Hand-over after my visit to a builder of ring main cabinets.

They feed distribution transformers and need an indoor 12 kV, 50 Hz load break switch with bases for three fuses and an earthing switch for the outgoing cable: 1,200 a year. Crews call every few years and carry no gas-handling kit. The rooms are dusty, −5 to +40 °C, with occasional condensation.

**Duty.** The switching contacts are rated 630 A, and the unit with fuses 125 A. Withstand is 42 kV to earth and 75 kV impulse. The fuses clear 31.5 kA. The earthing switch carries 20 kA for 2 s and closes onto 50 kA peak. Life is 1,000 operations. Tests follow IEC 62271-105 and -102.

**Operation.** Contact speed mustn't depend on the operator. One blown fuse, or a 220 V AC signal, must open all three phases even with the handle held, and a blown fuse must bar closing. Main and earthing switch must never both be closed. The flag must show the contacts, not the handle. The loose handle is 800 mm long with a 16 mm square; 250 N is the most we may ask. Fuses change by hand from the front.

**Fit (mm).**
- Two upright rails, M12 bolts on 600 x 540; 50 free behind the mounting face between the rails.
- Busbars for M12 studs at 210 centres, 287 in front of that face; M12 cable lugs below.
- Fuses to IEC 60282-1: body 292, caps 45 x 33.
- Operating wall 494 to the right of the middle phase, cut-out 135 x 345.
- Clear space 1,000 wide, 1,000 high, 550 deep.
- 90 kg at most without fuses, for the fitters' small hoist.

**Price.** Works cost should be about €1,400.

We are an ordinary switchgear maker: sheet metal, machining, welding, assembly and a test hall. Foundries, forges, extruders, moulders, resin casters, press shops, platers, rubber and spring firms are within reach.

# The design

**What the drive has to store**

The hardest sentence in the brief is that a blown fuse must open all three phases with the handle held. The opening energy must therefore be in the switch before the contacts touch. A single over-centre spring would close quickly, but would leave nothing for opening, so it is out. I use two springs, and one handle stroke charges both.

The limit is 250 N x 0.8 m = 200 N·m. Both springs push on a 50 mm crank. Closed up by the full 51 mm lift they give about 2,020 and 2,050 N. The torque peaks slightly earlier, at about 3,840 N x 50 mm x cos 25° = 174 N·m. That leaves 26 N·m for friction.

**Breaking 630 A without gas or vacuum**

SF6 goes, because the crews can't handle it. Vacuum bottles would break the current easily, but three of them weigh on a €1,400 target, and I would still need an isolating gap in series. Air does both jobs if the moving contact pumps its own blast. Each contact is a copper tube, 36 outside and 30 inside, that slides down over a fixed piston. Over 210 mm it sweeps 707 mm² x 210 mm = 148 cm³ and drives it through a 6.3 mm PTFE throat. A tungsten-copper pin plugs the throat for the first 68 mm, so pressure builds first. I estimate 0.4 bar, to be tested.

The main fingers part first and the arcing contacts about 27 mm later, so the arc stays off the silver. Fully open, the gap is 156 mm between arcing contacts and 180 mm between main ones. At 630 A the tube carries 2.1 A/mm² at its thinnest point in the current path. The twelve CuCr1Zr fingers, 228 mm² at their waist, carry 2.8 A/mm².

**Folding the pole to fit the height**

The obvious layout puts the fuse under the switch, in line. From the upper stud to the foot of the open tube is 694 mm. Adding 325 mm between fuse clips makes 1,019 mm, over the limit before there is a lower terminal. So the tube withdraws into a hollow column and the fuse stands in front of it. Height comes to 902 mm, and the 550 mm depth easily takes the fuse.

Bell, support, column, strut and lever are cast epoxy with sheds against dust and damp. At 3,600 of each a year, steel moulds for pressure gelation pay. They ask for draft, rounded edges and cores that pull straight, so the column's bore has draft except on eight narrow lands that guide the tube's foot. Most threads sit in cast-in brass inserts. A clear polycarbonate hood centres the bell on the support, and so lines up the fixed contact with the tube. The upper bars are 60 wide, which leaves 150 between those of neighbouring phases.

**From one shaft to three straight strokes**

Three epoxy levers swing 57° on the operating shaft, joined by a steel tie bar. A lever tip moves on an arc and the tube moves straight, so a steel rod slides in each lever as the reach changes between 193 and 220 mm. It needs less room than a separate link.

The closing spring lies inside the opening spring, under a bridge on the frame. After 4° of free play a roller on the shaft meets a pawl on the charging crank. A hook holds the levers until the crank is charged and then lets go, so the operator has no say in the speed. A latch then props the crank, but its tail lies on the tie bar until the levers have left, so a half-finished stroke can't latch.

A trip has to draw the pawl from under as much as 7 kN, and the latch from behind the charged crank. Both work against rollers on needle bearings, so a fuse striker or a small coil is meant to do it. While a striker stays out, the handle runs idle.

The operating and earthing shafts are 25 mm C45. At 200 N·m the plain section sees 65 MPa, and a section with an 8 mm pin hole about 90 MPa, before the shallow groove and the notch effect are counted. A fault's first peak puts 250 N·m on the earthing shaft, so 81 and about 112 MPa; both shafts have to be worked out with their notches.

**A fault path that avoids the frame**

Earthing through steel hubs and a coated frame would be cheap, but 20 kA would cross every bearing. I give it copper all the way: two nested jaws per phase (4 x 32 x 1.5 = 192 mm²), a 40 x 5 bar, a 24 x 8 strap, two 95 mm² leads and an earth terminal. In the leads, 20,000 x √2 / 190 = 149 A·√s/mm², just past what PVC insulation allows, so they are drawn in silicone; the braids that must replace them can be bare. A toggle spring snaps the bar home, and a catch holds it against the fault's force.

Two discs outside the left plate let only one shaft leave zero. A cam on the earthing shaft also meets the tie bar's own crank, so closed contacts bar earthing wherever the handle stands. The flag hangs on a rod from the tie bar for the same reason.

**Making 1,200 a year**

At this number I avoid press tools for the frame. Side plates, beams and hangers are laser cut, folded where needed, welded and powder coated, and the bearing seats are finished after welding. Most steel arms, cams and cranks are laser-cut plate, with machined bores where the fit matters. The latch has arms in several planes, the release cam a hub thicker than its nose and the driver a pocket for its roller, so these three are castings. Fuse clips, six a switch, justify a stamping tool, and the small striker parts are moulded in PBT. Bought in are needle and sintered bearings, contact bands, garter springs, O-rings, trip coil, microswitch, terminal block and fasteners.

**Order of assembly**

1. Weld and coat the frame; press in the bushes.
2. Build crank, driver, pawl, cage and levers on the tie bar, with the opening spring pinned down. Offer the set up, fit the trip shaft and the latch, and push the operating shaft through.
3. Drop the closing spring in through the tray's hatch and draw it down with its nut.
4. Fit the earthing shaft, interlock, toggles and panel.
5. Build each pole in a fixture, slide it onto its lever, then dowel and bolt it from behind.
6. Add striker linkage, terminals, jaws, clips and wiring; cycle and test.

**Check against the brief**

- *Space:* met in size. 872 wide, 902 high, 459 deep overall, of which the open earthing bar takes 22 behind the mounting face. Live studs then stand at most 98 from the roof, which leaves the live lower terminals 16 from the floor, and live bails 113 from the door, all under the 120 kept at the jaw: the buyer must say whether these are earthed, or barriers go in.
- *Mass:* to be weighed; a maker gives 70 kg without fuses for a switch of this type.
- *Rails, busbars, lugs, fuses, operating wall, handle square:* met at the given sizes.
- *Handle force:* the main springs ask 174 / 0.8 = 218 N; friction is to be tested, and so is the effort on the earthing shaft with its stronger toggle.
- *Speed independent of the operator:* met for the main contacts; not yet met for the earthing blade, which runs its last 5° into the jaws on momentum; to be tested after the change below.
- *Interlocking, true flag:* met by the mechanism; its strength at 200 N·m on a barred shaft has to be worked out.
- *Tripping with the handle held, by fuse or 220 V signal, and no closing on a blown fuse:* provided for; striker and coil margins to be tested.
- *Fuse change by hand:* wire bails swing aside without tools; the pull on the fuse is to be tested.
- *630 A and 125 A:* not shown by the sections alone (at 125 A the clips carry 1.4 A/mm² beside the holes for their bails, the lower terminals 2.1 beside their windows); temperature rise to be tested.
- *Breaking, 31.5 kA with fuses, 42 and 75 kV, damp and dust, −5 to +40 °C, 1,000 operations:* to be tested to the two standards.
- *Visits every few years:* not shown; how long the grease lasts in dust must be tried.
- *20 kA for 2 s and 50 kA peak making:* making not yet met; both to be tested after the changes below.
- *Cost:* not costed; parts and hours have to be priced against the €1,400. Air instead of vacuum, the laser-cut frame and shared hubs and bushes serve it.

These are the weak spots; all stay open:

- The closing spring works at 880 MPa and 10 mm short of solid, so it must be preset with ground ends. EN 13906-1 asks for 16 mm, so it needs more room or other coils.
- The earthing toggle has 6 J for a job I put at 4 to 5 J. The handle can follow and push the bar home. That job leaves out the fault's force, and nobody should press a blade into an arc by hand: the toggle needs a stronger spring, with crank, pins and room to match, worked out for 50 kA peak and at most 250 N on the handle, at the cost of more handle effort and harder blows on the stops.
- The earthing leads are short, to stay 120 mm from the live jaw, so they flex on a radius of about 17 mm where 45 is usual. Broken strands could cost the crew its earth, so flat copper braids of the same 190 mm² in all must replace them; their run has to be worked out and tested over 1,000 operations.
- The frame's hangers come within about 50 mm of the lever rods' brass guides, which lie inside the levers' resin. The impulse test must prove that; if it fails, the hangers must be cut back.
- The charging crank has no buffer of its own. A trip during charging drops it on the tie bar, with up to (2,065 + 4,070) / 2 N x 51 mm = 156 J: a buffer must go between them.

Open points, not yet drawn in the model that follows:
- Earthing toggle: holds up release.
- Earthing braids: hold up release.
- Closing spring and charging crank's buffer: hold up release.

design.py (build123d, millimetres) builds the pieces and their assembly, and ends with product, the parts list, where each made piece names the folder of its shop programs. Its other words: bodies: what moves as one, the first standing still; joins: how the copies of a body hold; joints: a tree, each at 0 in the pose drawn; stops: copies that meet at the end of a range; loops: pins that close a linkage; followers: pushed along until they touch; springs: their two ends; order: each copy with the way it comes from, and how far; show: about six seconds of the product at work; stands: false if it is held, hung or bolted down; mounted: what a wall, door or bench holds; limbs: a latch, tab or flap that bends as part of its piece; yearly: how many are made in a year; spec: the ratings, loads, sizes and flows of such a product; drives: what moves each axis; tools: tool points with their payload; harnesses: wires and cables with their ends, holds and runs, cut to length. Part 1 of 6:

FILE: design.py
"""Indoor 12 kV air-puffer load break switch with fuse bases and earthing switch, operated from the right; both switches stand open."""

import math

from build123d import *


# y = 0 is the mounting face. Angles about a shaft count from the front (-y) upward, the way both switches close.
X, Y, Z = Vector(1, 0, 0), Vector(0, 1, 0), Vector(0, 0, 1)
CUT = Mode.SUBTRACT
SIDES = (-1, 1)
PIN_PLAY, PRESS = 0.1, 0.05  # comes off a pin that runs in a reamed hole; goes onto one that is pressed in
CAST_FILLET, CORE_STOCK = 1, 0.9  # the stock is that by which a cast hole is smaller than it is bored
DRAFT, DRILL_POINT = 1, 0.3  # degrees on mouldings; a drill's point in diameters


def polar(radius, angle, centre=(0, 0)):
    """(y, z) at a radius and an angle about a shaft."""
    return centre[0] - radius * math.cos(math.radians(angle)), centre[1] + radius * math.sin(math.radians(angle))


def radial(angle):
    return Vector(0, *polar(1, angle))


def quartered(radius, z=0):
    """Four points on a circle about the z axis."""
    return [(*polar(radius, angle), z) for angle in (0, 90, 180, 270)]


def plus(a, b):
    return a[0] + b[0], a[1] + b[1]


def minus(a, b):
    return a[0] - b[0], a[1] - b[1]


def bearing(point, centre):
    """The angle at which a point lies about a shaft."""
    return math.degrees(math.atan2(point[1] - centre[1], centre[0] - point[0]))


def swung(point, angle, centre):
    return polar(math.dist(point, centre), bearing(point, centre) + angle, centre)


def corner_angle(a, b, opposite):
    """Between two sides of a triangle."""
    return math.degrees(math.acos((a * a + b * b - opposite * opposite) / (2 * a * b)))


# Frame
SHEET = 3
FRAME_X, FRAME_TOP, FRAME_HEIGHT = 324, 718, 582
FRAME_BOTTOM, INNER_X = FRAME_TOP - FRAME_HEIGHT, FRAME_X - SHEET
HEAD_DEPTH, LEG_DEPTH, SLOPE_Z = 182, 108, (601, 674)
FLANGE = 44
MOUNT_X, MOUNT_SLOT, MOUNT_Z = 300, (24, 13), (149, 416, 689)  # M12 slots on 600 x 540
COVER_HOLE_Y, COVER_HOLE_Z = (-101, -15), (550, 630, 699)  # the rear row stands clear of the bend
TIE_SLOT_Y, TIE_SLOT_Z = -97, (266, 355, 452, 516, 564)  # the two lowest lie behind the loom
TRAY_Z, TRAY_WEB_Z, TAB_Y, TAB_WIDTH = 704, 619, (-140, -45), 24
BEAM_Y, BEAM_BACK, BEAM_Z = -72, -11, (488, 588)
LOWER_TIE_X, LOWER_TIE_Z, LOWER_TIE_LEG = 285, 139, 20
BEARING_X, BEARING_T = (-55, 49, 145), 6  # left faces
FORK_X = BEARING_X[::2]
EARTH_LUG, EARTH_LUG_T, STOP_BAR_X, STOP_BAR_T = (-257, -20), 4, -25, 5

# Shafts, as (y, z)
SHAFT_D, HUB_BORE, SHAFT_BORE = 25, 25.1, 25.2  # bright bar h9, in what is pinned to it and in what turns on it
MAIN, SHAFT_PITCH = (-64, 333), 105
EARTH = (MAIN[0], MAIN[1] - SHAFT_PITCH)
TRIP, TRIP_D, TRIP_BORE, TRIP_PIN_D, TRIP_ENDS = (-29, 171), 10, 10.1, 3, (-332, 354)
TRIP_BUSH, END_BUSH = (10, 16, 8, 22, 3), (25, 32, 20, 39, 3.5)  # sintered: bore, seat, length, flange, its thickness
TRIP_BUSH_D, TRIP_LUG_X, TRIP_LUG_T, TRIP_LUG_R = TRIP_BUSH[1], 82, TRIP_BUSH[2] - TRIP_BUSH[-1], 13
TRIP_CLIP_X = (FRAME_X + TRIP_BUSH[-1] - TRIP_BUSH[2] - 0.3, FRAME_X + TRIP_BUSH[-1] + 0.3)  # both at the right bush, so that the welded frame's width doesn't matter
MAIN_START, EARTH_START, SHAFT_END = -360, -378, 455
GROOVE_ANGLE, GROOVE_WIDTH, GROOVE_DEPTH, MAIN_GROOVE_X = 25, 5, 2.5, 170  # the operating shaft is plain where the spring unit bears on it
CHARGE_SWING, PAWL_PLAY, LEVER_SWING, EARTH_SWING, TRIP_SWING = 61, 4, 57, 62, 15
HANDLE_SWING = PAWL_PLAY + CHARGE_SWING
BUSH_D, BUSH_FLANGE_D, BUSH_FLANGE, END_PLAY = 32, 38, 11, 1
SLEEVE_D, RING_T = 35, 4.8
HUB_D, HUB_LENGTH, HUB_FLAT = 36, 16, 17
CROSS_PIN_D, CROSS_PIN_LENGTH = 8, 40

# Poles
POLE_PITCH, POLE_Y = 210, -287
POLE_X = (-POLE_PITCH, 0, POLE_PITCH)
BELL_Z, DECK_Z, CLIP_Z = 621, 493, 127
FUSE_BODY, FUSE_CAP_D, FUSE_CAP = 292, 45, 33  # IEC 60282-1 type I
CLIP_PITCH = FUSE_BODY + FUSE_CAP

# Bell, from the middle of its rim
BELL_R, BELL_HEIGHT, BELL_ROOF, BELL_CROWN_R = 75, 238, 12, 40
BELL_CONE = ((75, 80), (57.5, 224))
BELL_SHEDS = ((36, 87), (89.5, 86), (124.5, 82.5), (159, 79), (193, 75))  # height, radius
BELL_BRIM_R, SHED_TIP = 78.5, 2.6
BELL_WALL, HOOD_SPIGOT = 8, 8
ARM_LENGTH, ARM_END_HALF, ARM_HEIGHT, ARM_SHED = 217, 66, 69, 10
ARM_BLOCK_Y, BELL_BOLT_Y = (129, 199), (147, 181)
SEAT_SCREW_R = 33
BELL_THREAD, CLIP_THREAD, CLIP_CORE, DECK_THREAD, DECK_CORE = 17, 10.1, 12, 8, 9.5  # depths in the closed inserts
INSERT_COVER, CLIP_FOOT = 4.5, (25, 6)  # the clip insert's foot: diameter, thickness
INSERTS = {6: (11, 10.5), 8: (14, 13), 10: (18, 26)}  # thread: diameter, length

# Fixed contact, from the inside of the bell's roof
SEAT_D, SEAT_T, SEAT_RIM, SEAT_BOSS_D, SEAT_BOSS, STUD_THREAD = 80, 8, 18, 38, 27, 20
SEAT_Z = BELL_Z + BELL_HEIGHT - BELL_ROOF
STUD_TIP_Z = 902
FINGERS, FINGER_LENGTH, FINGER_BORE, FINGER_D, FINGER_WAIST, FINGER_GRIP = 12, 70, 40, 48, 44, 35.92
FINGER_THREAD, THREAD_RELIEF = SEAT_RIM - SEAT_T, 3
FINGER_SAW = (63, 1.5, 39, 48.5)  # slitting saw: diameter, width, how far its middle goes past the mouth, and how far beside the axis
GARTER, GARTER_Z = (25, 4, 0.7), 8 - FINGER_LENGTH  # radius, coil, wire
ARC_PIN_D, ARC_PIN_LENGTH, ARC_PIN_SOCKET = 6, 82, 5

# Shutter, from the pole axis on the hood's rim
DIAPHRAGM_T, DIAPHRAGM_HOLE, DIAPHRAGM_KEY, SHUTTER_SEAT = 3, 42, (10, 75), (48, 2)  # key: width, reach; seat: diameter, height
SHUTTER_HALF, SHUTTER_T, SHUTTER_DROP, KNUCKLE_R, KNUCKLE_T = 25, 2.6, 6, 4.5, 3.7  # the flap's underside lies that far under its pin
SHUTTER_PIN, SHUTTER_GRIP, SHUTTER_SPRING_ROOM = (31, DIAPHRAGM_T + SHUTTER_SEAT[1] + SHUTTER_DROP), 58, 12

# Hood and support, from the pole axis on the deck
HOOD_WALL, HOOD_FOOT_R, HOOD_WAIST, HOOD_RIM_R = 3, 41.3, (44, 58), 69.8
COLLAR_R, COLLAR_HEIGHT, COLLAR_RIB, COLLAR_RIB_ANGLES = (38, 35), 50, (6, 13), (45, 135)  # rib: width, height
BOX_HALF, BOX_WALL, BOX_Y, BOX_DEPTH, BOX_LIP, DECK_T = 52, 8, (-57, 73), 74, 21, 14
SUPPORT_RIBS = ((90, 50, -49, 29), (119, 47.5, -42, 39))  # y, half width, bottom, top
RIB_T = 6
FOOT_HALF, FOOT_Y, FOOT_Z = 44, (145, BEAM_Y - POLE_Y), (-2, 69)
FOOT_WALL, SUPPORT_BOLT_Z, CLAMP_PLATE_T, BACK_PLATE_T = 14, (13, 37), 10, 8
FOOT_BULKHEAD, ARM_FILLET = 20, 4  # the bulkhead takes the arm's bending across to the foot's side walls
CLAMP_PLATE_Z = SUPPORT_BOLT_Z[0] - 11, SUPPORT_BOLT_Z[1] + 11
DOWEL_D, DOWEL_LENGTH, DOWEL_X, DOWEL_Z = 10, 24, 22, sum(SUPPORT_BOLT_Z) / 2
HOUSING_D, HOUSING_BORE, HOUSING_LENGTH, HOUSING_SCREW = 66, 37.2, 58, 20  # the screws' washers leave a circle of 47 to the closing buffer
HOUSING_WAIST, HOUSING_HEAD, UPPER_BAR_WIDTH = 48, 58, 60
BAND_Z, BAND_WIDTH, BAND_GROOVE_D = (16, 38), 14, 39  # the grooves of the louvre band and of the guide band above it

# Moving contact, from the level of its pin
TUBE_D, TUBE_BORE, TUBE_Z, TUBE_THREAD = 36, 30, (-20, 361), (32, 12)
TUBE_PIN_Y, CLEVIS_D, CLEVIS_BORE, CLEVIS_Z = 30, 43, TUBE_D + 0.1, (-9, 19)
LEVER_REACH = MAIN[0] - POLE_Y - TUBE_PIN_Y
LEVER_OPEN = -LEVER_SWING / 2
ROD_REACH = LEVER_REACH / math.cos(math.radians(LEVER_OPEN))
TUBE_PIN = polar(ROD_REACH, LEVER_OPEN, MAIN)
NOZZLE_HEIGHT = 33
NOZZLE_SPIGOT, NOZZLE_THREAD, NOZZLE_THROAT, THROAT_Z, NOZZLE_CHAMBER = 15.5, 10, 6.3, (18, 29), 16
CHAMBER_Z = THROAT_Z[0] - DRILL_POINT * (NOZZLE_CHAMBER - NOZZLE_THROAT)
SPIDER_SEAT, SPIDER_T, SPIDER_Z, SPIDER_BORE, BLAST_HOLE, BLAST_HOLE_R = 30.3, 8, 329, 9, 7, 9.8
JAWS_D, JAWS_LENGTH, JAWS_BORE, JAWS_ROOT_BORE, JAWS_SAW = 10.5, 38, 8, 6.5, (100, 1, -21, 0)  # the arcing socket
JAWS_GARTER, JAWS_GARTER_Z, TIP_HEIGHT, TIP_GRIP, TIP_MOUTH = (5.8, 2, 0.35), JAWS_LENGTH - 4, 6, 5.92, 8
PISTON_Z, PISTON_LENGTH, RING_CORD, PISTON_GROOVE = 527, 20, 3, (24.7, 8, 12)  # groove: diameter, from, to
VALVE_D, VALVE_T, VALVE_SPIGOT, INTAKE_HOLE, INTAKE_R = 25, 1, (5, 0.8), 3, 9.3  # spigot: diameter, height
STEM_D, STEM_SOCKET, STEM_HEAD = 12, 15, 12
SHOE_Z, SHOE_T, SHOE_BORE, SHOE_WALL, SHOE_PLAY = -13.1, 8, 35.2, 1.8, 0.3
TUBE_BUFFER_D, BUFFER_GRIP = 42, 1  # a buffer's bore is that much smaller than its seat
FLOOR_BUFFER, BUFFER_PLATE = 25, (12.5, 40, 4)  # plate: bore, outside, thickness

# Column and what it carries, from the pole axis at the lower clip
COLUMN_HALF, COLUMN_Y, COLUMN_WALL = 27, (-29, 28), 4.5
COLUMN_SLOT, COLUMN_SLOT_Z = 28, 85
WAY_HALF, WAY_DRAFT, LAND_OFFSET, LAND_WIDTH, COLUMN_TONGUE = 22, 0.3, 16, 3, 34
BAR_T, BAR_Y = 4, -44
FLOOR_Z, COLUMN_TOP = (28, math.floor(TUBE_PIN[1] + TUBE_Z[0] - CLIP_Z) - BUFFER_PLATE[2] - FLOOR_BUFFER), DECK_Z - DECK_T - BAR_T - CLIP_Z
COLUMN_RIB_Z, COLUMN_RIB_PITCH, COLUMN_RIB = (80, 180, 281), 11.3, 5
EAR, EAR_HALF, EAR_REACH, EAR_T, EAR_FILLET = (37, 18), 26, 43, 22, 3
HEAD_HALF, HEAD_LENGTH, HAUNCH_WIDTH = 28, 52, 20  # the column's thickened head and the haunch under each ear
EARS = [(s * EAR[0], t * EAR[1]) for s in SIDES for t in SIDES]
POST, POST_D, POST_INSERT, POST_THREAD = (16, -19), 18, 26, 16  # between the cheeks, for the jaw bracket
CHEEK_X = (23, 29)
CHEEK = [(-47, -47, 2), (-47, 28, 14), (-36, 39, 14), (-13, 42, 40), (28, 52, 2), (28, 14, 2), (12, 8, 20), (-21, -16, 45), (-27, -47, 2)]
TERMINAL_WIDTH, TERMINAL_Z, TERMINAL_HOLE_Z, WINDOW_Z = 45, (-111, 17), -88, (-56, -21)
JAW_SCREW_X, JAW_SCREW_Z = 13, -64
CLIP_T, CLIP_WIDTH, CLIP_HALF, FUSE_Y, CLIP_GRIP = 2, 25, 21, -62, 2  # the cap spreads each jaw by the grip
CLIP_BEND, CLIP_WRAP = 6, (25, 45)  # degrees of each jaw in front of the cap's middle, and behind it
FUSE_PLAY, CLIP_STOP_HALF = 1, 15  # of the fuse's body at each end; degrees that a stop lug reaches each way round the cap
CLIP_STOP = (CLIP_PITCH - FUSE_BODY - CLIP_WIDTH) / 2 - FUSE_PLAY
BAIL_D, BAIL_PIVOT_Y, BAIL_LENGTH, BAIL_WAIST = 3, -14, 90, (22.5, -68)
FLAP_PIVOT, FLAP_PIN, FLAP_RISE = (-33, -35), (-4, -35), 3.5
CRANK_PIVOT, CRANK_FRONT, CRANK_LOW = (8, 17), (-9, 12), (15, -6)
LINK_T, LINK_GAP, LINK_BORE, CRANK_BORE, TRIP_ROD_EYE = 4, 0.3, 4.2, 5.3, 6
PIVOT_LENGTH = 2 * (CHEEK_X[0] - LINK_GAP)
TRIP_LEVER_PIN, TRIP_LEVER_HUB = (-7, 29), 13
COLUMN = (POLE_Y, CLIP_Z)

# Strut, along its own axis from the earthing shaft
STRUT_ANGLE, STRUT_HALF, STRUT_WALL, STRUT_LENGTH, STRUT_Z, STRUT_HUB_R = -23, 22, 4.5, 196, (-15, 22), 25
STRUT_RIBS, STRUT_RIB_FIRST, STRUT_RIB_PITCH, STRUT_VENT = 5, 103, 20, 85
STRUT_BOLT_R, STRUT_BOLT_ANGLE = 173, -1.5
STRUT_BOLT = polar(STRUT_BOLT_R, STRUT_ANGLE + STRUT_BOLT_ANGLE, EARTH)

# Lever, along its own axis from the operating shaft
LEVER_HALF, LEVER_TIE_HALF, LEVER_LENGTH = 25, 17, 178
LEVER_SHEDS = ((82, 41), (101, 38), (120, 35), (139, 32), (158, 28))  # distance, radius
LEVER_CORE = ((74, 20), (LEVER_LENGTH, 14))
LEVER_NECK, NECK_FILLET = 46, 12  # the round core runs back so far into the web
GUIDE_D, GUIDE_LENGTH, GUIDE_BORE, ROD_D, ROD_LENGTH, ROD_EYE, EYE_FLAT = 17, 93, 85, 12, 98, 10, 9
TIE_R, TIE_ANGLE, TIE_D, TIE_ENDS, BUFFER_D = 53, -124, 20, (-303.5, 294), 26
TIE = polar(TIE_R, TIE_ANGLE)
TIE_BRACKET_X, TIE_SCREW_X, TIE_FLAT, TIE_STUD = 298, (268, 286), 8, 30
TIE_PIN_D, TIE_PIN_LENGTH, TIE_PIN_X = 4, 30, LEVER_TIE_HALF + 2.2
TIE_CRANK_X, TIE_CRANK_T, RIM_R, RIM_HALF = -297.5, 10, 76, 17
TIE_PINS = [*[(x + TIE_PIN_X, 90) for x in POLE_X], (TIE_CRANK_X, TIE_ANGLE + 90)]
FLAG_PIN, FLAG_ROD_D, FLAG_THREAD = (42, 75), 8, 12  # radius and angle
YOKE, YOKE_X, YOKE_T, YOKE_D, YOKE_BUFFER = (59, 62), 30, 12, 22, 36

# Spring unit, about the operating shaft
UNIT_X = 105
CRANK_PIN = polar(50, LEVER_OPEN)
OUTPUT_X, OUTPUT_T, CHARGE_X, CHARGE_T, STRAP_X, STRAP_T = 12.5, 4, 20, 5, 25.5, 4
CRANK_BUSH_D, CRANK_BUSH_FLANGE = 30, 36
ROLLER_R, ROLLER_ANGLE, ROLLER_PIN_D, ROLLER_D = 44, 75, 10, 20
ROLLER = polar(ROLLER_R, ROLLER_ANGLE)
CUP_D, CUP_WALL, NEEDLE_D, NEEDLES, LATCH_CUP, DRIVE_CUP = 14, 0.5, 1.5, 18, 12, 15  # HK1012 and HK1015
PAWL_NEEDLES = 23  # HN1010, a full complement
LATCH_ROLLER, DRIVE_ROLLER, TRIGGER_ROLLER = (CUP_D, ROLLER_D, LATCH_CUP + 0.4), (CUP_D, ROLLER_D, DRIVE_CUP + 0.4), (10.1, 16, 9)  # bore, outside, length
PAWL_T, PAWL_BOSS, PAWL_REACH, PAWL_FACE = 10, 9, 28, (-3, 11)  # the face is an arc about the pivot, so many degrees to each side of the thrust
LATCH_ROLLER_X = UNIT_X - CHARGE_X + 0.2
PAWL_X = LATCH_ROLLER_X + LATCH_ROLLER[2] + 0.2 + PAWL_T / 2
TRIGGER_X = PAWL_X + PAWL_T / 2 + 0.2
DRIVER_T, DRIVER_R, DRIVER_CHEEK, DRIVER_SLOT, DRIVE_R = 2 * OUTPUT_X - 0.6, 24, 8, DRIVE_ROLLER[2] + 0.6, 24.5
DRIVE_ANGLE = ROLLER_ANGLE - corner_angle(ROLLER_R, DRIVE_R, PAWL_REACH + ROLLER_D / 2)  # at which the drive roller meets the pawl
DRIVE_AXIS, PAWL_AIM = polar(DRIVE_R, DRIVE_ANGLE - PAWL_PLAY), bearing(polar(DRIVE_R, DRIVE_ANGLE), ROLLER)
PAWL_HEEL, PAWL_TAIL, PAWL_END_R = 51, (56, 100), 3  # angle; radius and angle
PAWL_SPRING_X, PAWL_SPRING_ANGLE = 121.2, -117.5
HOOK_ROLLER, HOOK_ROLLER_D, HOOK_ROLLER_LENGTH = polar(32, 180), 14, 2 * OUTPUT_X - 0.4
LATCH_PIVOT, HOOK_PIVOT, LATCH_PIN_D = (-7.7, 66.2), (32, 70), 12
LATCH_REACH, LATCH_FACE, LATCH_STOCK = 40, (225, 212), 0.5  # the face is an arc about the pivot, between these angles, and is cast with stock for grinding
LATCH_T, LATCH_X, LATCH_LEVER_X, LATCH_LEVER_T, LATCH_FINGER, LATCH_FINGER_D = 6, 88, 65, 6.5, (52, 88), 9
TAIL_T, TAIL_R, TAIL_KNEE, TAIL_GAP = 5, 4, (35, 5), 0.5  # the latch's tail, as the release cam holds it
TAIL_TIP = polar(TIE_R, TIE_ANGLE - corner_angle(TIE_R, TIE_R, TIE_D / 2 + TAIL_R + TAIL_GAP))
LATCH_SPRING, HOOK_SPRING, SEAT_BAR_Z, SEAT_POCKET, SPRING_POCKET_D = (12, 68), (51, 78), 120, 3, 11.5
RELEASE_X, RELEASE_T, RELEASE_NOSE, NOSE_R, RELEASE_TOE, TOE_R = 66.3, 13.4, polar(49.5, 109), 8, (16, 58), 6
LATCH_LIFT = (bearing(RELEASE_TOE, LATCH_PIVOT) - bearing(RELEASE_NOSE, LATCH_PIVOT)  # by which the release cam holds the latch up while the handle rests
              + corner_angle(math.dist(RELEASE_TOE, LATCH_PIVOT), math.dist(RELEASE_NOSE, LATCH_PIVOT), NOSE_R + TOE_R))
HOOK_X, HOOK_FACE, HOOK_BACK, HOOK_TIP, HOOK_PLAY = 113, 36.8, 52, 29.5, 1  # with that play under the roller it catches wherever the buffers leave the levers
CAGE_FLOOR, CAGE_PLATE, CAGE_TUBE = 82, 8, (45, 48, 188)  # above the crank pin; tube: bore, outside, length
CLOSING_FITTED, OPENING_FITTED = 175, 160
SPRING_SEAT_T, SPRING_SEAT_BORE, SPRING_SPIGOT = 4, 12.2, 4
FITTING_PIN_D, SPRING_HATCH_D = 6, 50
BRIDGE_Z, BRIDGE_T, BRIDGE_R, GUSSET_T, GUSSET_HEIGHT = 574, 8, 40, 5, 80
CAGE = plus(MAIN, CRANK_PIN)
OPENING_SEAT_Z = BRIDGE_Z - OPENING_FITTED - SPRING_SEAT_T

# Trip gear
TRIP_LINK_X, TRIP_ARM_X, TRIP_ARM_T, TRIP_ARM_PIN, TRIP_ARM_TIP = 27, 30.5, 6, polar(22, 187), (16, 41)
TRIP_LINK_FOOT = plus(TRIP, TRIP_ARM_PIN)
LINK_BOLT, LINK_BOLT_X, LINK_GUIDE_T, LINK_GUIDE_WIDTH = (-52, 437), -4, 4, 20
LINK_GUIDE_X = TRIP_LINK_X - LINK_GAP - LINK_GUIDE_T
LINK_LIFT, LINK_GUIDE_BOLT_X = 7, (-40, -26)
TRIP_COLLAR_X, TRIP_COLLAR, TRIP_COLLAR_SCREW = 54, (20, 10), 10  # collar: diameter, width
TRIP_SPRING_X, TRIP_SPRING_ANGLE = 66, 145
PAWL_LINK_T, PAWL_ARM_PIN, PAWL_SLOT, SHOE_GAP = 5, polar(22, 7), (7.5, 118), 0.6  # slot: length, angle
PAWL_LINK_X, PAWL_LINK_FOOT = PAWL_X - (PAWL_T - PAWL_LINK_T) / 2, plus(TRIP, PAWL_ARM_PIN)
PAWL_ARM_X = PAWL_LINK_X - PAWL_LINK_T / 2 - LINK_GAP - TRIP_ARM_T / 2

# Earthing switch
EARTH_R, EARTH_OPEN, EARTH_BAR = 228, -105, (466, 40, 5)
EARTH_BAR_TRAIL = 8  # behind its arms, so that the part which enters the jaws lies square to the radius
EARTH_ARM_X, EARTH_ARM_T, EARTH_ARM_WIDTH, EARTH_HEAD_R, EARTH_FOOT_X, STRAP_FOOT_X = 118, 4, 24, 24, 28, 32
BLOCKER_R, BLOCKER_TIP, BLOCKER_T, BLOCKER_PLAY = 46, 10, 12, 0.8
BLOCKER_ANGLE = 90 - corner_angle(SHAFT_PITCH, BLOCKER_R, RIM_R + BLOCKER_TIP + BLOCKER_PLAY)
JAW_BACK, JAW_T, JAW_ROOT, JAW_WIDTH, JAW_SLOPE, JAW_BEND, JAW_BRACKET_T, JAW_BRACKET_Z = 35, 1.5, 5, 34, 35, 4, 5, 74
JAW_BRACKET_WIDTH, POST_Z = 44, JAW_BRACKET_Z + JAW_BRACKET_T
JAW_SLIT, JAW_PLATE = 2, (30, 12, 6)
JAW_LEAVES = {"Earthing jaw": (0, 12, 35, 7, 0.7), "Inner jaw": (JAW_T, 9.6, 23.5, 4, 0.3)}  # floor, half width, contact line, lead-in, preload
COPPER_T, COPPER_BEND, LEAD_X, LEAD_TAB, LEAD_ANGLE = 8, 8, (-86, -60), (-31, 21), 5  # the earthing leads lie on a tab of the strap, turned by that angle
BONDING_STUD, EARTH_TERMINAL_X, EARTH_TERMINAL_DROP, EARTH_PALM = (-EARTH_ARM_WIDTH / 2, LOWER_TIE_Z), -155, 40, 38  # their other ends, under the lower tie

# Outside the left plate
END_BOSS = (45, 13)  # diameter, length
DISC_X, DISC_T, DISC_R, STOP_R, STOP_BLOCK = -FRAME_X - 0.5 - END_PLAY, 6, 55, 48, (35, 10, 8)
HORN_R, HORN_PLAY = 66, 0.8
DISCS = ((MAIN, 180), (EARTH, 0))  # shaft, turn

# Outside the right plate
CAM_X, CAM_T, MAIN_CAM_R = FRAME_X + BUSH_FLANGE + END_PLAY, 4, 41
FINGER_TIP, FINGER_R = (0, 55), 5
TOGGLE_X, TOGGLE_PIN, TOGGLE_ANCHOR = 352, polar(35, 85), polar(105, 85 + EARTH_SWING / 2)
TOGGLE_EYE, TOGGLE_COLLAR, SWIVEL_D, SWIVEL_HEAD, SWIVEL_HALF, SWIVEL_BOSS, SWIVEL_BORE = 8, 12, 12, 16, 5, 18, 9
SWIVEL_BOSS_D, SWIVEL_FLAT, TOGGLE_ROD = 24, (-10.5, 9.5), 85
TOGGLE_FITTED = math.dist(TOGGLE_PIN, TOGGLE_ANCHOR) - TOGGLE_COLLAR - SWIVEL_HALF
# The handle's detent is a second toggle, outside the left plate, whose dead centre lies so many degrees from the open end
DETENT_CENTRE, DETENT_ANGLE, DETENT_HEAD, DETENT_ROD = 10, 80, 18, 128
DETENT_PIN, DETENT_ANCHOR = polar(30, DETENT_ANGLE - DETENT_CENTRE), polar(130, DETENT_ANGLE)
DETENT_X, DETENT_FITTED = DISC_X - DISC_T - (TOGGLE_X - CAM_X - CAM_T), math.dist(DETENT_PIN, DETENT_ANCHOR) - TOGGLE_COLLAR - SWIVEL_HALF
BLOCK, BLOCK_LENGTH, BLOCK_WIDTH, BLOCK_BASE, BLOCK_FLOOR = (-48, 487), 106, 28, 11, 26
BLOCK_WAYS, BLOCK_PITCH, BLOCK_ROW, BLOCK_SCREW, BLOCK_EAR = 6, 12.5, 7, 43.5, 3
AUX_SIZE, AUX_T, AUX_HOLES, AUX_SPACER = (27.8, 15.9), 10.3, ((-11.1, 5.15), (11.1, -5.15)), 9
AUX_HINGE, AUX_TILT, AUX_LEVER, AUX_PLUNGER, AUX_COMMON, AUX_TABS = (-11.5, 8.2), 6.89, 25, 6.3, -9, (4.5, -1.5)
AUX_RESERVE = 1  # degrees that the cam leaves of the lever's swing
AUX = (MAIN[0] + 13.5, MAIN[1] + FINGER_TIP[1] + FINGER_R + 14.2 + AUX_LEVER * math.radians(AUX_RESERVE))
COIL_X, COIL_Y, COIL_Z, COIL_SIZE, COIL_STROKE = 347, (-100, -45), 115, (32, 40), 15
COIL_SCREW_Y, COIL_TAB_Y, COIL_BOLTS = (-88, -57), (-80, -64), ((-86, 167), (-72, 153))

# Panel
PANEL_X, PANEL_T, PANEL_FLANGE, PANEL_Y, PANEL_Z, FASCIA_T = 493.5, 2, 50, (-162, -4), (60, 428), 0.5
PANEL_INNER = PANEL_X - PANEL_T
SOCKET_D, SOCKET_X, SOCKET_PIN_X, SOCKET_SQUARE, SOCKET_MOUTH = 40, (432, 493), 442, 16, 23
LOST_MOTION = EARTH_SWING / 2 + 3  # of the handle in the earthing socket
WINDOW_R, WINDOW_D, FLAG_X = 40, 18, 485
BRACE_Z, BRACE_FOOT_Y, BRACE_BOLT_X = (191, 377), -94, 456
BRACE_KNEE, BRACE_ELBOW = (-1.5 * SHEET, -LEG_DEPTH - 4), (BRACE_BOLT_X - FRAME_X - 18, PANEL_Y[0] + PANEL_T + SHEET / 2)
BRACE_HOLE, BRACE_WAY = Vector(plus(BRACE_KNEE, BRACE_ELBOW)) / 2, Vector(minus(BRACE_ELBOW, BRACE_KNEE)).normalized()
STANDOFFS, STANDOFF_THREAD = ((-25, 409), (-46, 157)), 16
STAY_Z, STAY_BOLT_Y, STAY_BOLT_Z = (291, 361), -19, (300, 352)
BOLT_X, BOLT_T, BOLT_PIN, GUIDE_SCREW_X, BOLT_GUIDE_T = 456, 4, polar(30, 90 - EARTH_SWING / 2), 476, 5
SLIDE_X, SLIDE, SLIDE_TIP_Y, SLIDE_TRAVEL, SLIDE_PUSH = 476, (-114, 269), -200, 20, 5
SLIDE_POST = PANEL_INNER - SLIDE_X - SHEET
TONGUE_ANGLE, TONGUE_WIDTH, TONGUE_SLOT, TONGUE_FLOOR = 150, 9, 8, 3  # the slide's tongue lies square to that radius of the earthing socket
DRAG_X, DRAG_STUD = 388, polar(30, -90, MAIN)
DRAG_POST, DRAG_THREAD = PANEL_INNER - DRAG_X + 8, 20
EARTH_STUDS = (("Coil bracket-1", (FRAME_X, -62, 104), -X, Z), ("Right plate-1", (INNER_X, -62, 186), -X, -Z),  # on what, where, its way and its wire's
               ("Panel-1", (PANEL_INNER, -100, 176), -X, -Y), ("Right plate-1", (FRAME_X, -52, 186), X, -Y))

# Catch of the closed earthing blade, behind the panel, about the earthing shaft
FLAG_R, FLAG_SPAN, CATCH_T = WINDOW_R + 12, (-76, 30), 5
CATCH_X = FLAG_X + SHEET - CATCH_T
CATCH_PIVOT, CATCH_STUD_D, CATCH_EYE_D, CATCH_FOOT_D = (-63, 20), 10, 20, 35
CATCH_R, CATCH_DEPTH, CATCH_PLAY, CATCH_NOSE_R = 48, 7, 0.5, 1.5
CATCH_ANGLE = bearing(CATCH_PIVOT, (0, 0)) - math.degrees(math.acos(CATCH_R / math.hypot(*CATCH_PIVOT)))  # here the flag's thrust runs through the pivot
CATCH_NOSE = polar(CATCH_PLAY + CATCH_NOSE_R, CATCH_ANGLE - 90, polar(FLAG_R - CATCH_DEPTH + CATCH_NOSE_R, CATCH_ANGLE))
CATCH_LIFT = (corner_angle(math.hypot(*CATCH_PIVOT), math.dist(CATCH_NOSE, CATCH_PIVOT), FLAG_R + CATCH_NOSE_R)  # by which the flag's rim holds it out
              - corner_angle(math.hypot(*CATCH_PIVOT), math.dist(CATCH_NOSE, CATCH_PIVOT), math.hypot(*CATCH_NOSE)))
CATCH_TIP, CATCH_TIP_R, CATCH_SPRING, CATCH_SEAT_Y = (-65, SLIDE[1] - EARTH[1]), 3.5, (-75, -22), PANEL_Y[0] + PANEL_T - EARTH[0]
SLIDE_PIN = plus(EARTH, (CATCH_TIP[0] - CATCH_TIP_R - CATCH_PLAY - TRIP_PIN_D / 2, CATCH_TIP[1]))

# Coil springs: outer diameter, wire, fitted length, free length, active coils
COILS = {"closing": (43, 6, CLOSING_FITTED, 256, 17), "opening": (65, 7.5, OPENING_FITTED, 194, 7), "toggle": (17.5, 3.5, TOGGLE_FITTED, 73, 10.5),
         "detent": (20, 4, DETENT_FITTED, 114, 15.5), "catch": (8, 0.8, CATCH_SPRING[0] - CATCH_SEAT_Y, 38, 12),
         "latch": (11, 1.2, SEAT_BAR_Z + SEAT_POCKET - LATCH_SPRING[1], 68, 16), "hook": (11, 1.2, SEAT_BAR_Z + SEAT_POCKET - HOOK_SPRING[1], 60, 14)}

# Torsion springs: mean diameter, wire, turns, pitch (negative for a left hand), front and rear leg, their hooks along the axis, degrees of preload
TORSION = {"shutter": (6, 0.8, 10, -1, (20, 13), (0, 0), 45), "trip": (12.6, 1.2, 8, -1.5, (17.5, 30), (-10, -10), 90), "pawl": (12.5, 1, 3.75, 1.3, (17, 13), (-17, 6), 50)}

# Standard parts by thread or diameter
PITCH = {3: 0.5, 4: 0.7, 5: 0.8, 6: 1, 8: 1.25, 10: 1.5, 12: 1.75, 32: 1.5, 48: 1.5}
TAP_DRILL = {3: 2.5, 4: 3.3, 5: 4.2, 6: 5, 8: 6.8, 10: 8.5, 12: 10.2}
HEX = {3: (5.5, 2, 2.4), 4: (7, 2.8, 3.2), 5: (8, 3.5, 4.7), 6: (10, 4, 5.2), 8: (13, 5.3, 6.8), 10: (16, 6.4, 8.4), 12: (18, 7.5, 10.8)}  # flats, head, nut
NYLON_COLLAR = {3: 1.6, 4: 1.8, 5: 1.5, 6: 1.8, 8: 2.4, 12: 3.6}
CAP_HEAD = {5: 8.5, 6: 10, 8: 13}
PAN_HEAD = {3: (5.6, 2.4), 4: (8, 3.1), 5: (9.5, 3.7), 6: (12, 4.6)}
WASHER = {3: (3.2, 7, 0.5), 5: (5.3, 10, 1), 6: (6.4, 12, 1.6), 8: (8.4, 16, 1.6), 10: (10.5, 20, 2), 12: (13, 24, 2.5)}
LOCK_WASHER = {4: (4.1, 7.6, 0.9), 5: (5.1, 9.2, 1.2), 6: (6.1, 11.8, 1.6), 8: (8.1, 14.8, 2), 10: (10.2, 18.1, 2.2), 12: (12.2, 21.1, 2.5)}
SPRING_PIN = {3: (0.6, 0.6), 4: (0.8, 0.75), 8: (1.5, 1.8)}  # wall, taper
E_CLIP = {4: (3.2, 7, 0.6), 6: (5, 11, 0.7), 8: (6, 12, 0.7), 10: (8, 16, 1), 12: (9, 18.5, 1.1)}  # groove, outside, thickness


def side(x=0):
    """Sketch plane for (y, z), facing +x."""
    return Plane.YZ.offset(x)


def front(y=0):
    """Sketch plane for (x, z), facing -y."""
    return Plane.XZ.offset(-y)


def level(z=0):
    return Plane.XY.offset(z)


def outline(plane, points):
    """A polygon; a third number rounds that corner."""
    with BuildSketch(plane) as sketch:
        Polygon(*[p[:2] for p in points], align=None)
        for p in points:
            if len(p) > 2:
                fillet(sketch.vertices().sort_by_distance((*p[:2], 0))[0], p[2])
    return sketch.sketch


def strip(plane, points, thickness):
    """The section of a bent strip along its middle line; the inside radius is a third number, or one thickness."""
    ways = [(Vector(b[:2]) - Vector(a[:2])).normalized() for a, b in zip(points, points[1:])]
    edges = {-1: [], 1: []}
    for p, before, after in zip(points, ways[:1] + ways, ways + ways[-1:]):
        mitre = Z.cross(before + after) / (1 + before.dot(after))
        turn = before.cross(after).Z
        for s in SIDES:
            corner = Vector(p[:2]) + mitre * s * thickness / 2
            radius = (p[2] if len(p) > 2 else thickness) + thickness * (s * turn < 0)
            edges[s].append((corner.X, corner.Y, radius) if abs(turn) > 1e-6 else (corner.X, corner.Y))
    return outline(plane, edges[-1] + edges[1][::-1])


def web(plane, *eyes):
    """Round eyes (centre, radius), taken anticlockwise, and the web between their tangents."""
    with BuildSketch(plane) as sketch:
        normals = [math.degrees(math.atan2(*minus(b, a)[::-1]) - math.acos((r - s) / math.dist(a, b))) for (a, r), (b, s) in zip(eyes, eyes[1:] + eyes[:1])]
        with BuildLine():
            for (a, r), (b, s), start, end in zip(eyes, eyes[1:] + eyes[:1], normals[-1:] + normals, normals):
                CenterArc(a, r, start, (end - start) % 360)
                Line(polar(r, 180 - end, a), polar(s, 180 - end, b))
        make_face()
    return sketch.sketch


def sector(plane, radius, start, end, corner=3):
    """A fan about a shaft, with rounded outer corners."""
    with BuildSketch(plane) as sketch:
        with BuildLine():
            ThreePointArc(*[polar(radius, a) for a in (start, (start + end) / 2, end)])
            Polyline(polar(radius, end), (0, 0), polar(radius, start))
        make_face()
        if corner:
            fillet(sketch.vertices().sort_by_distance((0, 0, 0))[1:], corner)
    return sketch.sketch


def arc_slot(plane, radius, start, end, width):
    with BuildSketch(plane) as sketch:
        SlotArc(Edge.make_three_point_arc(*[polar(radius, a) for a in (start, (start + end) / 2, end)]), width)
    return sketch.sketch


def oblong(plane, across, up, radius):
    return outline(plane, [(across[0], up[0], radius), (across[1], up[0], radius), (across[1], up[1], radius), (across[0], up[1], radius)])


def both(half, middle=0):
    return middle - half, middle + half


def block(xs, ys, zs, mode=Mode.ADD):
    with Locations([tuple(sum(span) / 2 for span in (xs, ys, zs))]):
        Box(*[abs(b - a) for a, b in (xs, ys, zs)], mode=mode)


def boss(d, starts, way, length, mode=Mode.ADD):
    with Locations([Plane(start, z_dir=way) for start in starts]):
        Cylinder(d / 2, length, align=(Align.CENTER, Align.CENTER, Align.MIN), mode=mode)


def drill(d, starts, way, length):
    boss(d, starts, way, length, CUT)


def blind_hole(d, starts, way, depth):
    """It ends in the drill's point."""
    with Locations([Plane(start, z_dir=way) for start in starts]):
        add(turned([(0, 0), (d / 2, 0), (d / 2, depth), (0, depth + DRILL_POINT * d)]), mode=CUT)


def blind_thread(d, starts, way, depth):
    drill(d, starts, way, depth)
    blind_hole(TAP_DRILL[d], starts, way, depth + 3 * PITCH[d])


def drafted(sketch, thickness):
    """A moulded wall, parted on the sketch's plane."""
    extrude(sketch, thickness / 2, both=True, taper=DRAFT)


def cored(sketch, depth):
    """A pocket that widens from its floor, the sketch, toward its mouth."""
    extrude(sketch, depth, taper=-DRAFT, mode=CUT)


def slab(sketch, thickness, radius):
    """A cast wall with rounded edges, half on each side of the sketch's plane."""
    with BuildPart() as wall:
        extrude(sketch, thickness / 2, both=True)
        fillet(wall.faces().filter_by(Plane(sketch.face())).edges(), radius)
    add(wall.part)


def blend(casting, radius=CAST_FILLET):
    """Rounds a casting's inside corners."""
    def is_hollow(edge):
        normals = [face.normal_at(edge @ 0.5) for face in casting.faces() if edge in face.edges()]
        across = normals[0] - normals[-1]
        return across.length > 0.1 and casting.part.is_inside(edge @ 0.5 + across * 0.1)

    fillet(casting.edges().filter_by(is_hollow), radius)


def disc(plane, d, centre=(0, 0)):
    with BuildSketch(plane) as sketch:
        with Locations(centre):
            Circle(d / 2)
    return sketch.sketch


def bore(d, *centres):
    """Holes right through, parallel to the shafts."""
    drill(d, [(-600, *centre) for centre in centres], X, 1200)


def cross_hole(d, x, angle=0, reach=30):
    """A hole across the shaft's axis."""
    drill(d, [(x, *polar(reach, angle))], -radial(angle), 2 * reach)


def turned(profile):
    """A piece that is one revolved (radius, z) profile."""
    with BuildPart() as piece:
        revolve(outline(front(), profile), Axis.Z)
    return piece.part


def make_ring(inside, outside, length):
    with BuildPart() as ring:
        with BuildSketch():
            Circle(outside / 2)
            Circle(inside / 2, mode=CUT)
        extrude(amount=length)
    return ring.part


def aux_point(along, down):
    """(y, z) of a point on the auxiliary switch."""
    return AUX[0] - along, AUX[1] - down


# ---------------------------------------------------------------- Frame


def side_plate(hand):
    """The outer face is x = 0; hand is 1 on the panel's side."""
    middle = SHEET / 2
    with BuildPart() as plate:
        extrude(strip(level(FRAME_BOTTOM), [(-hand * FLANGE, -middle), (-hand * middle, -middle), (-hand * middle, -HEAD_DEPTH)], SHEET), FRAME_HEIGHT)
        waste = [(-HEAD_DEPTH, FRAME_BOTTOM), (-LEG_DEPTH, FRAME_BOTTOM), (-LEG_DEPTH, SLOPE_Z[0]), (-HEAD_DEPTH, SLOPE_Z[1])]
        extrude(outline(side(), waste), SHEET, both=True, mode=CUT)
        slot_x = hand * (MOUNT_X - FRAME_X)
        with BuildSketch(front()):
            with Locations([(slot_x, z) for z in MOUNT_Z[1:]]):
                SlotOverall(*MOUNT_SLOT, rotation=90)
        extrude(amount=SHEET, mode=CUT)
        extrude(web(front(), *[((slot_x, z), MOUNT_SLOT[1] / 2) for z in (FRAME_BOTTOM, MOUNT_Z[0])]), SHEET, mode=CUT)  # the switch hangs in the lowest slots while the other bolts go in
        for y in TAB_Y:
            block(both(SHEET), both(TAB_WIDTH / 2 + 0.1, y), (TRAY_Z - 0.1, TRAY_Z + SHEET + 0.1), CUT)
        bore(4, *[(y, z) for y in COVER_HOLE_Y for z in COVER_HOLE_Z])
        bore(BUSH_D, MAIN, EARTH)
        bore(TRIP_BUSH_D, TRIP)
        if hand > 0:
            for z in TIE_SLOT_Z:
                block(both(SHEET), both(1.5, TIE_SLOT_Y), both(5, z), CUT)
            bore(6.6, *STANDOFFS, *COIL_BOLTS, *[(BRACE_FOOT_Y, z) for z in BRACE_Z], *[(STAY_BOLT_Y, z) for z in STAY_BOLT_Z])
            bore(SWIVEL_D + 0.5, plus(EARTH, TOGGLE_ANCHOR))
            extrude(Pos(0, *MAIN) * arc_slot(side(), FLAG_PIN[0], FLAG_PIN[1] - 2, FLAG_PIN[1] + LEVER_SWING + 2, FLAG_ROD_D + 2), -SHEET, mode=CUT)  # the flag rod's way
            bore(4.5, *[(BLOCK[0], z) for z in both(BLOCK_SCREW, BLOCK[1])])
            bore(4.5, *[aux_point(*hole) for hole in AUX_HOLES])  # with room to set the auxiliary switch to its cam
        else:
            bore(SWIVEL_D + 0.5, plus(MAIN, DETENT_ANCHOR))
    return plate.part


def make_right_plate():
    return side_plate(1)


def make_left_plate():
    return side_plate(-1)


def make_top_beam():
    """A tray with its lip up and its back down; z = 0 is the face that the bells hang on."""
    middle = SHEET / 2
    with BuildPart() as beam:
        section = [(middle - HEAD_DEPTH, FRAME_TOP - TRAY_Z), (middle - HEAD_DEPTH, middle), (-middle, middle), (-middle, TRAY_WEB_Z - TRAY_Z)]
        extrude(strip(side(), section, SHEET), INNER_X, both=True)
        for s in SIDES:
            block((s * (FRAME_X - FLANGE), s * FRAME_X), (-10, 0), (TRAY_WEB_Z - TRAY_Z, SHEET), CUT)
            for y in TAB_Y:
                block((s * INNER_X, s * FRAME_X), both(TAB_WIDTH / 2, y), (0, SHEET))
        drill(13, [(x, POLE_Y + y, 0) for x in POLE_X for y in BELL_BOLT_Y], Z, SHEET)  # with room for each bell to centre on its hood
        drill(SPRING_HATCH_D, [(UNIT_X, CAGE[0], 0)], Z, SHEET)  # for the closing spring and the box spanner on its nut
    return beam.part


def make_middle_beam():
    """A channel, open to the rear; y = 0 is its front and z = 0 the level of the decks."""
    middle, depth = SHEET / 2, BEAM_BACK - BEAM_Y
    low, high = BEAM_Z[0] + middle - DECK_Z, BEAM_Z[1] - middle - DECK_Z
    with BuildPart() as beam:
        extrude(strip(side(), [(depth, low), (middle, low), (middle, high), (depth, high)], SHEET), INNER_X, both=True)
        drill(11, [(x, 0, z) for x in POLE_X for z in SUPPORT_BOLT_Z], Y, SHEET)
        drill(DOWEL_D + 0.2, [(x, 0, DOWEL_Z) for pole in POLE_X for x in both(DOWEL_X, pole)], Y, SHEET)
        drill(6.6, [(x, LINK_BOLT[0] - BEAM_Y, low - middle) for x in LINK_GUIDE_BOLT_X], Z, SHEET)
    return beam.part


def make_lower_tie():
    leg = LOWER_TIE_LEG
    with BuildPart() as tie:
        extrude(outline(side(), [(0, 0), (leg, 0), (leg, SHEET), (SHEET, SHEET), (SHEET, leg), (0, leg)]), LOWER_TIE_X, both=True)
    return tie.part


def make_trip_lug():
    """Welded into the lower tie, it bears the trip shaft between its two release arms, so that no stroke is lost in bending."""
    (back, floor), leg = minus((-2 * SHEET, LOWER_TIE_Z + SHEET), TRIP), LOWER_TIE_LEG - SHEET
    with BuildPart() as lug:
        extrude(outline(side(), [polar(TRIP_LUG_R - 1, -30), (back - leg, floor), (back, floor, 4), (back, floor + leg), polar(TRIP_LUG_R - 1, 145)]), TRIP_LUG_T)
        boss(2 * TRIP_LUG_R, [(0, 0, 0)], X, TRIP_LUG_T)
        bore(TRIP_BUSH_D, (0, 0))
    return lug.part

def hanger_plate(forked):
    """Hangs from the middle beam and bears the operating shaft."""
    top = BEAM_Z[0] - MAIN[1]
    foot = [(-46, -50, 8), (54, -50, 5), (54, -22, 10), (45, 0, 10)] if forked else [(-46, -30, 30), (45, -30, 30)]
    with BuildPart() as plate:
        extrude(outline(side(), [(-2, top), (-52, 100, 20), *foot, (45, 76, 5), (35, 84, 3), (35, top)]), BEARING_T)
        if forked:  # the fork stops the tie bar at both ends of the stroke
            extrude(arc_slot(side(), TIE_R, TIE_ANGLE, TIE_ANGLE + LEVER_SWING, BUFFER_D), BEARING_T, mode=CUT)
            extrude(arc_slot(side(), TIE_R, TIE_ANGLE + 3, TIE_ANGLE + LEVER_SWING - 3, BUFFER_D + 3), BEARING_T, mode=CUT)
        bore(BUSH_D, (0, 0))
        bore(LATCH_PIN_D, LATCH_PIVOT, HOOK_PIVOT)
    return plate.part


def make_bearing_plate():
    return hanger_plate(False)


def make_fork_plate():
    return hanger_plate(True)


def make_seat_bar():
    """Seats the two latch springs."""
    with BuildPart() as bar:
        block((BEARING_X[1] + BEARING_T - UNIT_X, BEARING_X[2] - UNIT_X), (0, 60), (0, 8))
        drill(SPRING_POCKET_D, [(LATCH_X + LATCH_T / 2 - UNIT_X, LATCH_SPRING[0], 0), (HOOK_X - UNIT_X, HOOK_SPRING[0], 0)], Z, SEAT_POCKET)
    return bar.part


def make_stop_bar():
    """Its foot meets the yoke's buffer at the end of the handle's swing."""
    with BuildPart() as bar:
        extrude(outline(front(), [(0, 0), (-14, 0), (-14, -120, 3), (12, -120, 3), (12, -96, 3), (0, -96, 3)]), -STOP_BAR_T)
    return bar.part


def make_earth_lug():
    with BuildPart() as lug:
        extrude(outline(front(), [(0, 0), (0, -103, 3), (13, -104, 3), (21, -79), (22, -43, 4), (68, -43, 4), (68, 0)]), EARTH_LUG_T)
        drill(13, [(46, 0, -24)], -Y, EARTH_LUG_T)  # for the cabinet's M12 earth bolt
    return lug.part


def make_spring_bridge():
    """Stands out from the middle beam, takes the opening spring's thrust and guides the cage."""
    root = BEAM_Y - CAGE[0]
    with BuildPart() as bridge:
        extrude(outline(level(), [(-BRIDGE_R, -BRIDGE_R, 30), (BRIDGE_R, -BRIDGE_R, 30), (BRIDGE_R, root), (-BRIDGE_R, root)]), BRIDGE_T)
        drill(CAGE_TUBE[1] + 1, [(0, 0, 0)], Z, BRIDGE_T)
    return bridge.part


def make_bridge_gusset():
    reach = CAGE[0] - BEAM_Y
    with BuildPart() as gusset:
        extrude(outline(side(), [(0, 0), (reach, 0), (reach, -8, 10), (-6, -GUSSET_HEIGHT, 3), (0, -GUSSET_HEIGHT)]), GUSSET_T / 2, both=True)
    return gusset.part


def make_beam_rib():
    """Keeps the middle beam from opening between the spring bridge and the two plates that bear the spring unit."""
    depth, half, corner = BEAM_BACK - BEAM_Y - SHEET, (BEAM_Z[1] - BEAM_Z[0]) / 2 - SHEET, SHEET + 1
    with BuildPart() as rib:
        extrude(outline(side(), [(0, -half, corner), (depth, -half), (depth, half), (0, half, corner)]), BEARING_T / 2, both=True)
    return rib.part


def make_swivel_boss():
    return make_ring(SWIVEL_D, SWIVEL_BOSS_D, SWIVEL_BOSS)


def make_end_boss():
    return make_ring(BUSH_D, *END_BOSS)


def make_stop_block():
    """Welded along its sides; its ends stay clean for the disc."""
    length, width, height = STOP_BLOCK
    with BuildPart() as stop:
        block(both(length / 2), both(width / 2), (0, height))
    return stop.part


def make_shaft_bush():
    """Its flange is cored out from the face that the cam or sleeve covers."""
    r, seat, flange, top = SHAFT_BORE / 2, BUSH_D / 2 + 0.04, BUSH_FLANGE_D / 2, BUSH_FLANGE
    hollow = [(flange - 2, top), (flange - 2.2, 2.5, 0.9), (r + 2.2, 2.5, 0.9), (r + 2, top)]
    return turned([(r, -BEARING_T), (seat - 0.5, -BEARING_T), (seat, 1 - BEARING_T), (seat, 0), (flange, 0), (flange - 0.2, top, 1), *hollow, (r + 0.12, top), (r, -1)])


# ---------------------------------------------------------------- Bell and fixed contact


def bell_radius(z):
    (r0, z0), (r1, z1) = BELL_CONE
    return min(r0, r0 + (r1 - r0) * (z - z0) / (z1 - z0))


def arm_plan(z, grow=0):
    end = ARM_LENGTH + grow
    return outline(level(z), [(BELL_R - 0.5 + grow, 0), (ARM_END_HALF + grow, end, 12 + grow), (-ARM_END_HALF - grow, end, 12 + grow), (0.5 - BELL_R - grow, 0)])


def insert_profile(thread, length=None):
    """A cast-in insert below z = 0, waisted so that the resin holds it."""
    r, length = INSERTS[thread][0] / 2, length or INSERTS[thread][1]
    return [(0, 0), (0, -length), (r, -length, 1), (r, -0.7 * length), (r - 1, -0.6 * length), (r - 1, -0.4 * length), (r, -0.3 * length), (r, 0)]


def insert_rooms(profile, mouths, way):
    with Locations([Plane(mouth, z_dir=way) for mouth in mouths]):
        add(turned(profile), mode=CUT)


def make_bell_insert():
    with BuildPart() as insert:
        revolve(outline(front(), insert_profile(10)), Axis.Z)
        blind_thread(10, [(0, 0, 0)], -Z, BELL_THREAD)
    return insert.part


def make_deck_insert():
    """Closed, so that no resin runs into its thread."""
    with BuildPart() as insert:
        revolve(outline(front(), insert_profile(6)), Axis.Z)
        drill(6, [(0, 0, 0)], -Z, DECK_THREAD)  # M6
        drill(TAP_DRILL[6], [(0, 0, 0)], -Z, DECK_CORE)
    return insert.part


def make_post_insert():
    """Long, so that it takes the pull on the jaw deep into the column's post."""
    with BuildPart() as insert:
        revolve(outline(front(), insert_profile(6, POST_INSERT)), Axis.Z)
        blind_thread(6, [(0, 0, 0)], -Z, POST_THREAD)
    return insert.part


def clip_insert_profile():
    """The column's wall is too thin for a long insert, so a wide foot anchors it against the pull of the fuse."""
    (d, length), (foot, thickness) = INSERTS[8], CLIP_FOOT
    return [(0, 0), (0, -length), (foot / 2, -length, 1), (foot / 2, thickness - length, 1), (d / 2, thickness - length, 1), (d / 2, 0)]


def make_clip_insert():
    """Closed, so that no resin runs into its thread."""
    with BuildPart() as insert:
        revolve(outline(front(), clip_insert_profile()), Axis.Z)
        drill(8, [(0, 0, 0)], -Z, CLIP_THREAD)  # M8
        drill(TAP_DRILL[8], [(0, 0, 0)], -Z, CLIP_CORE)
    return insert.part


def make_bell():
    roof, tip = BELL_HEIGHT - BELL_ROOF, SHED_TIP / 2
    outside = [(0, 0), (BELL_R, 0, 1)]
    for z, r in BELL_SHEDS:
        outside += [(bell_radius(z - 3), z - 3, 2), (r, z - tip, 1.1), (r, z + tip, 1.1), (bell_radius(z + 5), z + 5, 3)]
    outside += [(*BELL_CONE[1], 2), (BELL_BRIM_R, roof - tip, 1.1), (BELL_BRIM_R, roof + tip, 1.1), (BELL_CROWN_R, BELL_HEIGHT), (0, BELL_HEIGHT)]
    mouth, inner, recess = HOOD_RIM_R + 0.3, BELL_R - BELL_WALL, HOOD_SPIGOT + DIAPHRAGM_T
    inside = [(0, 0), (mouth, 0), (mouth, recess), (inner, recess), (inner - 1, BELL_CONE[0][1]), (BELL_CONE[1][0] - BELL_WALL, roof, 6), (0, roof)]
    shed_z = BELL_SHEDS[0][0]
    with BuildPart() as bell:
        extrude(arm_plan(0), TRAY_Z - BELL_Z)
        steps = [(0, 0), (ARM_LENGTH - 28, 0), (ARM_LENGTH + 1, 24), (ARM_LENGTH + 1, shed_z), (ARM_BLOCK_Y[1], shed_z), (ARM_BLOCK_Y[1], TRAY_Z - BELL_Z, 2),
                 (ARM_BLOCK_Y[0], TRAY_Z - BELL_Z, 2), (ARM_BLOCK_Y[0], ARM_HEIGHT, 2), (0, ARM_HEIGHT)]
        extrude(outline(side(), steps), BELL_R, both=True, mode=Mode.INTERSECT)
        loft([arm_plan(shed_z + dz, grow) for dz, grow in ((-2.8, -1), (-1.1, ARM_SHED), (1.1, ARM_SHED), (4.8, -1))], ruled=True)  # the lowest shed runs round the arm
        revolve(outline(front(), outside), Axis.Z)
        for angle in (0, 90, 180, 270):  # lugs on the second shed
            slab(outline(front().rotated((0, 0, angle)), [(67, 89), (80, 89), (80, 97, 3), (71.5, 111, 2), (67, 111)]), 12, 1.5)
        revolve(outline(front(), inside), Axis.Z, mode=CUT)
        extrude(oblong(level(), both(DIAPHRAGM_KEY[0] / 2 + 0.2), (0, DIAPHRAGM_KEY[1] + 0.5), 2), recess, mode=CUT)  # keyway of the diaphragm
        for s in SIDES:  # the arm is hollow from below
            extrude(outline(level(), [(s * 17, 80, 5), (s * 63, 52, 5), (s * 58, 190, 5), (s * 17, 190, 5)]), ARM_HEIGHT - 10, taper=DRAFT, mode=CUT)
        drill(SEAT_BOSS_D + 0.5, [(0, 0, roof)], Z, BELL_ROOF)
        drill(5.5, quartered(SEAT_SCREW_R, roof), Z, BELL_ROOF)
        insert_rooms(insert_profile(10), [(0, y, TRAY_Z - BELL_Z) for y in BELL_BOLT_Y], Z)
    return bell.part
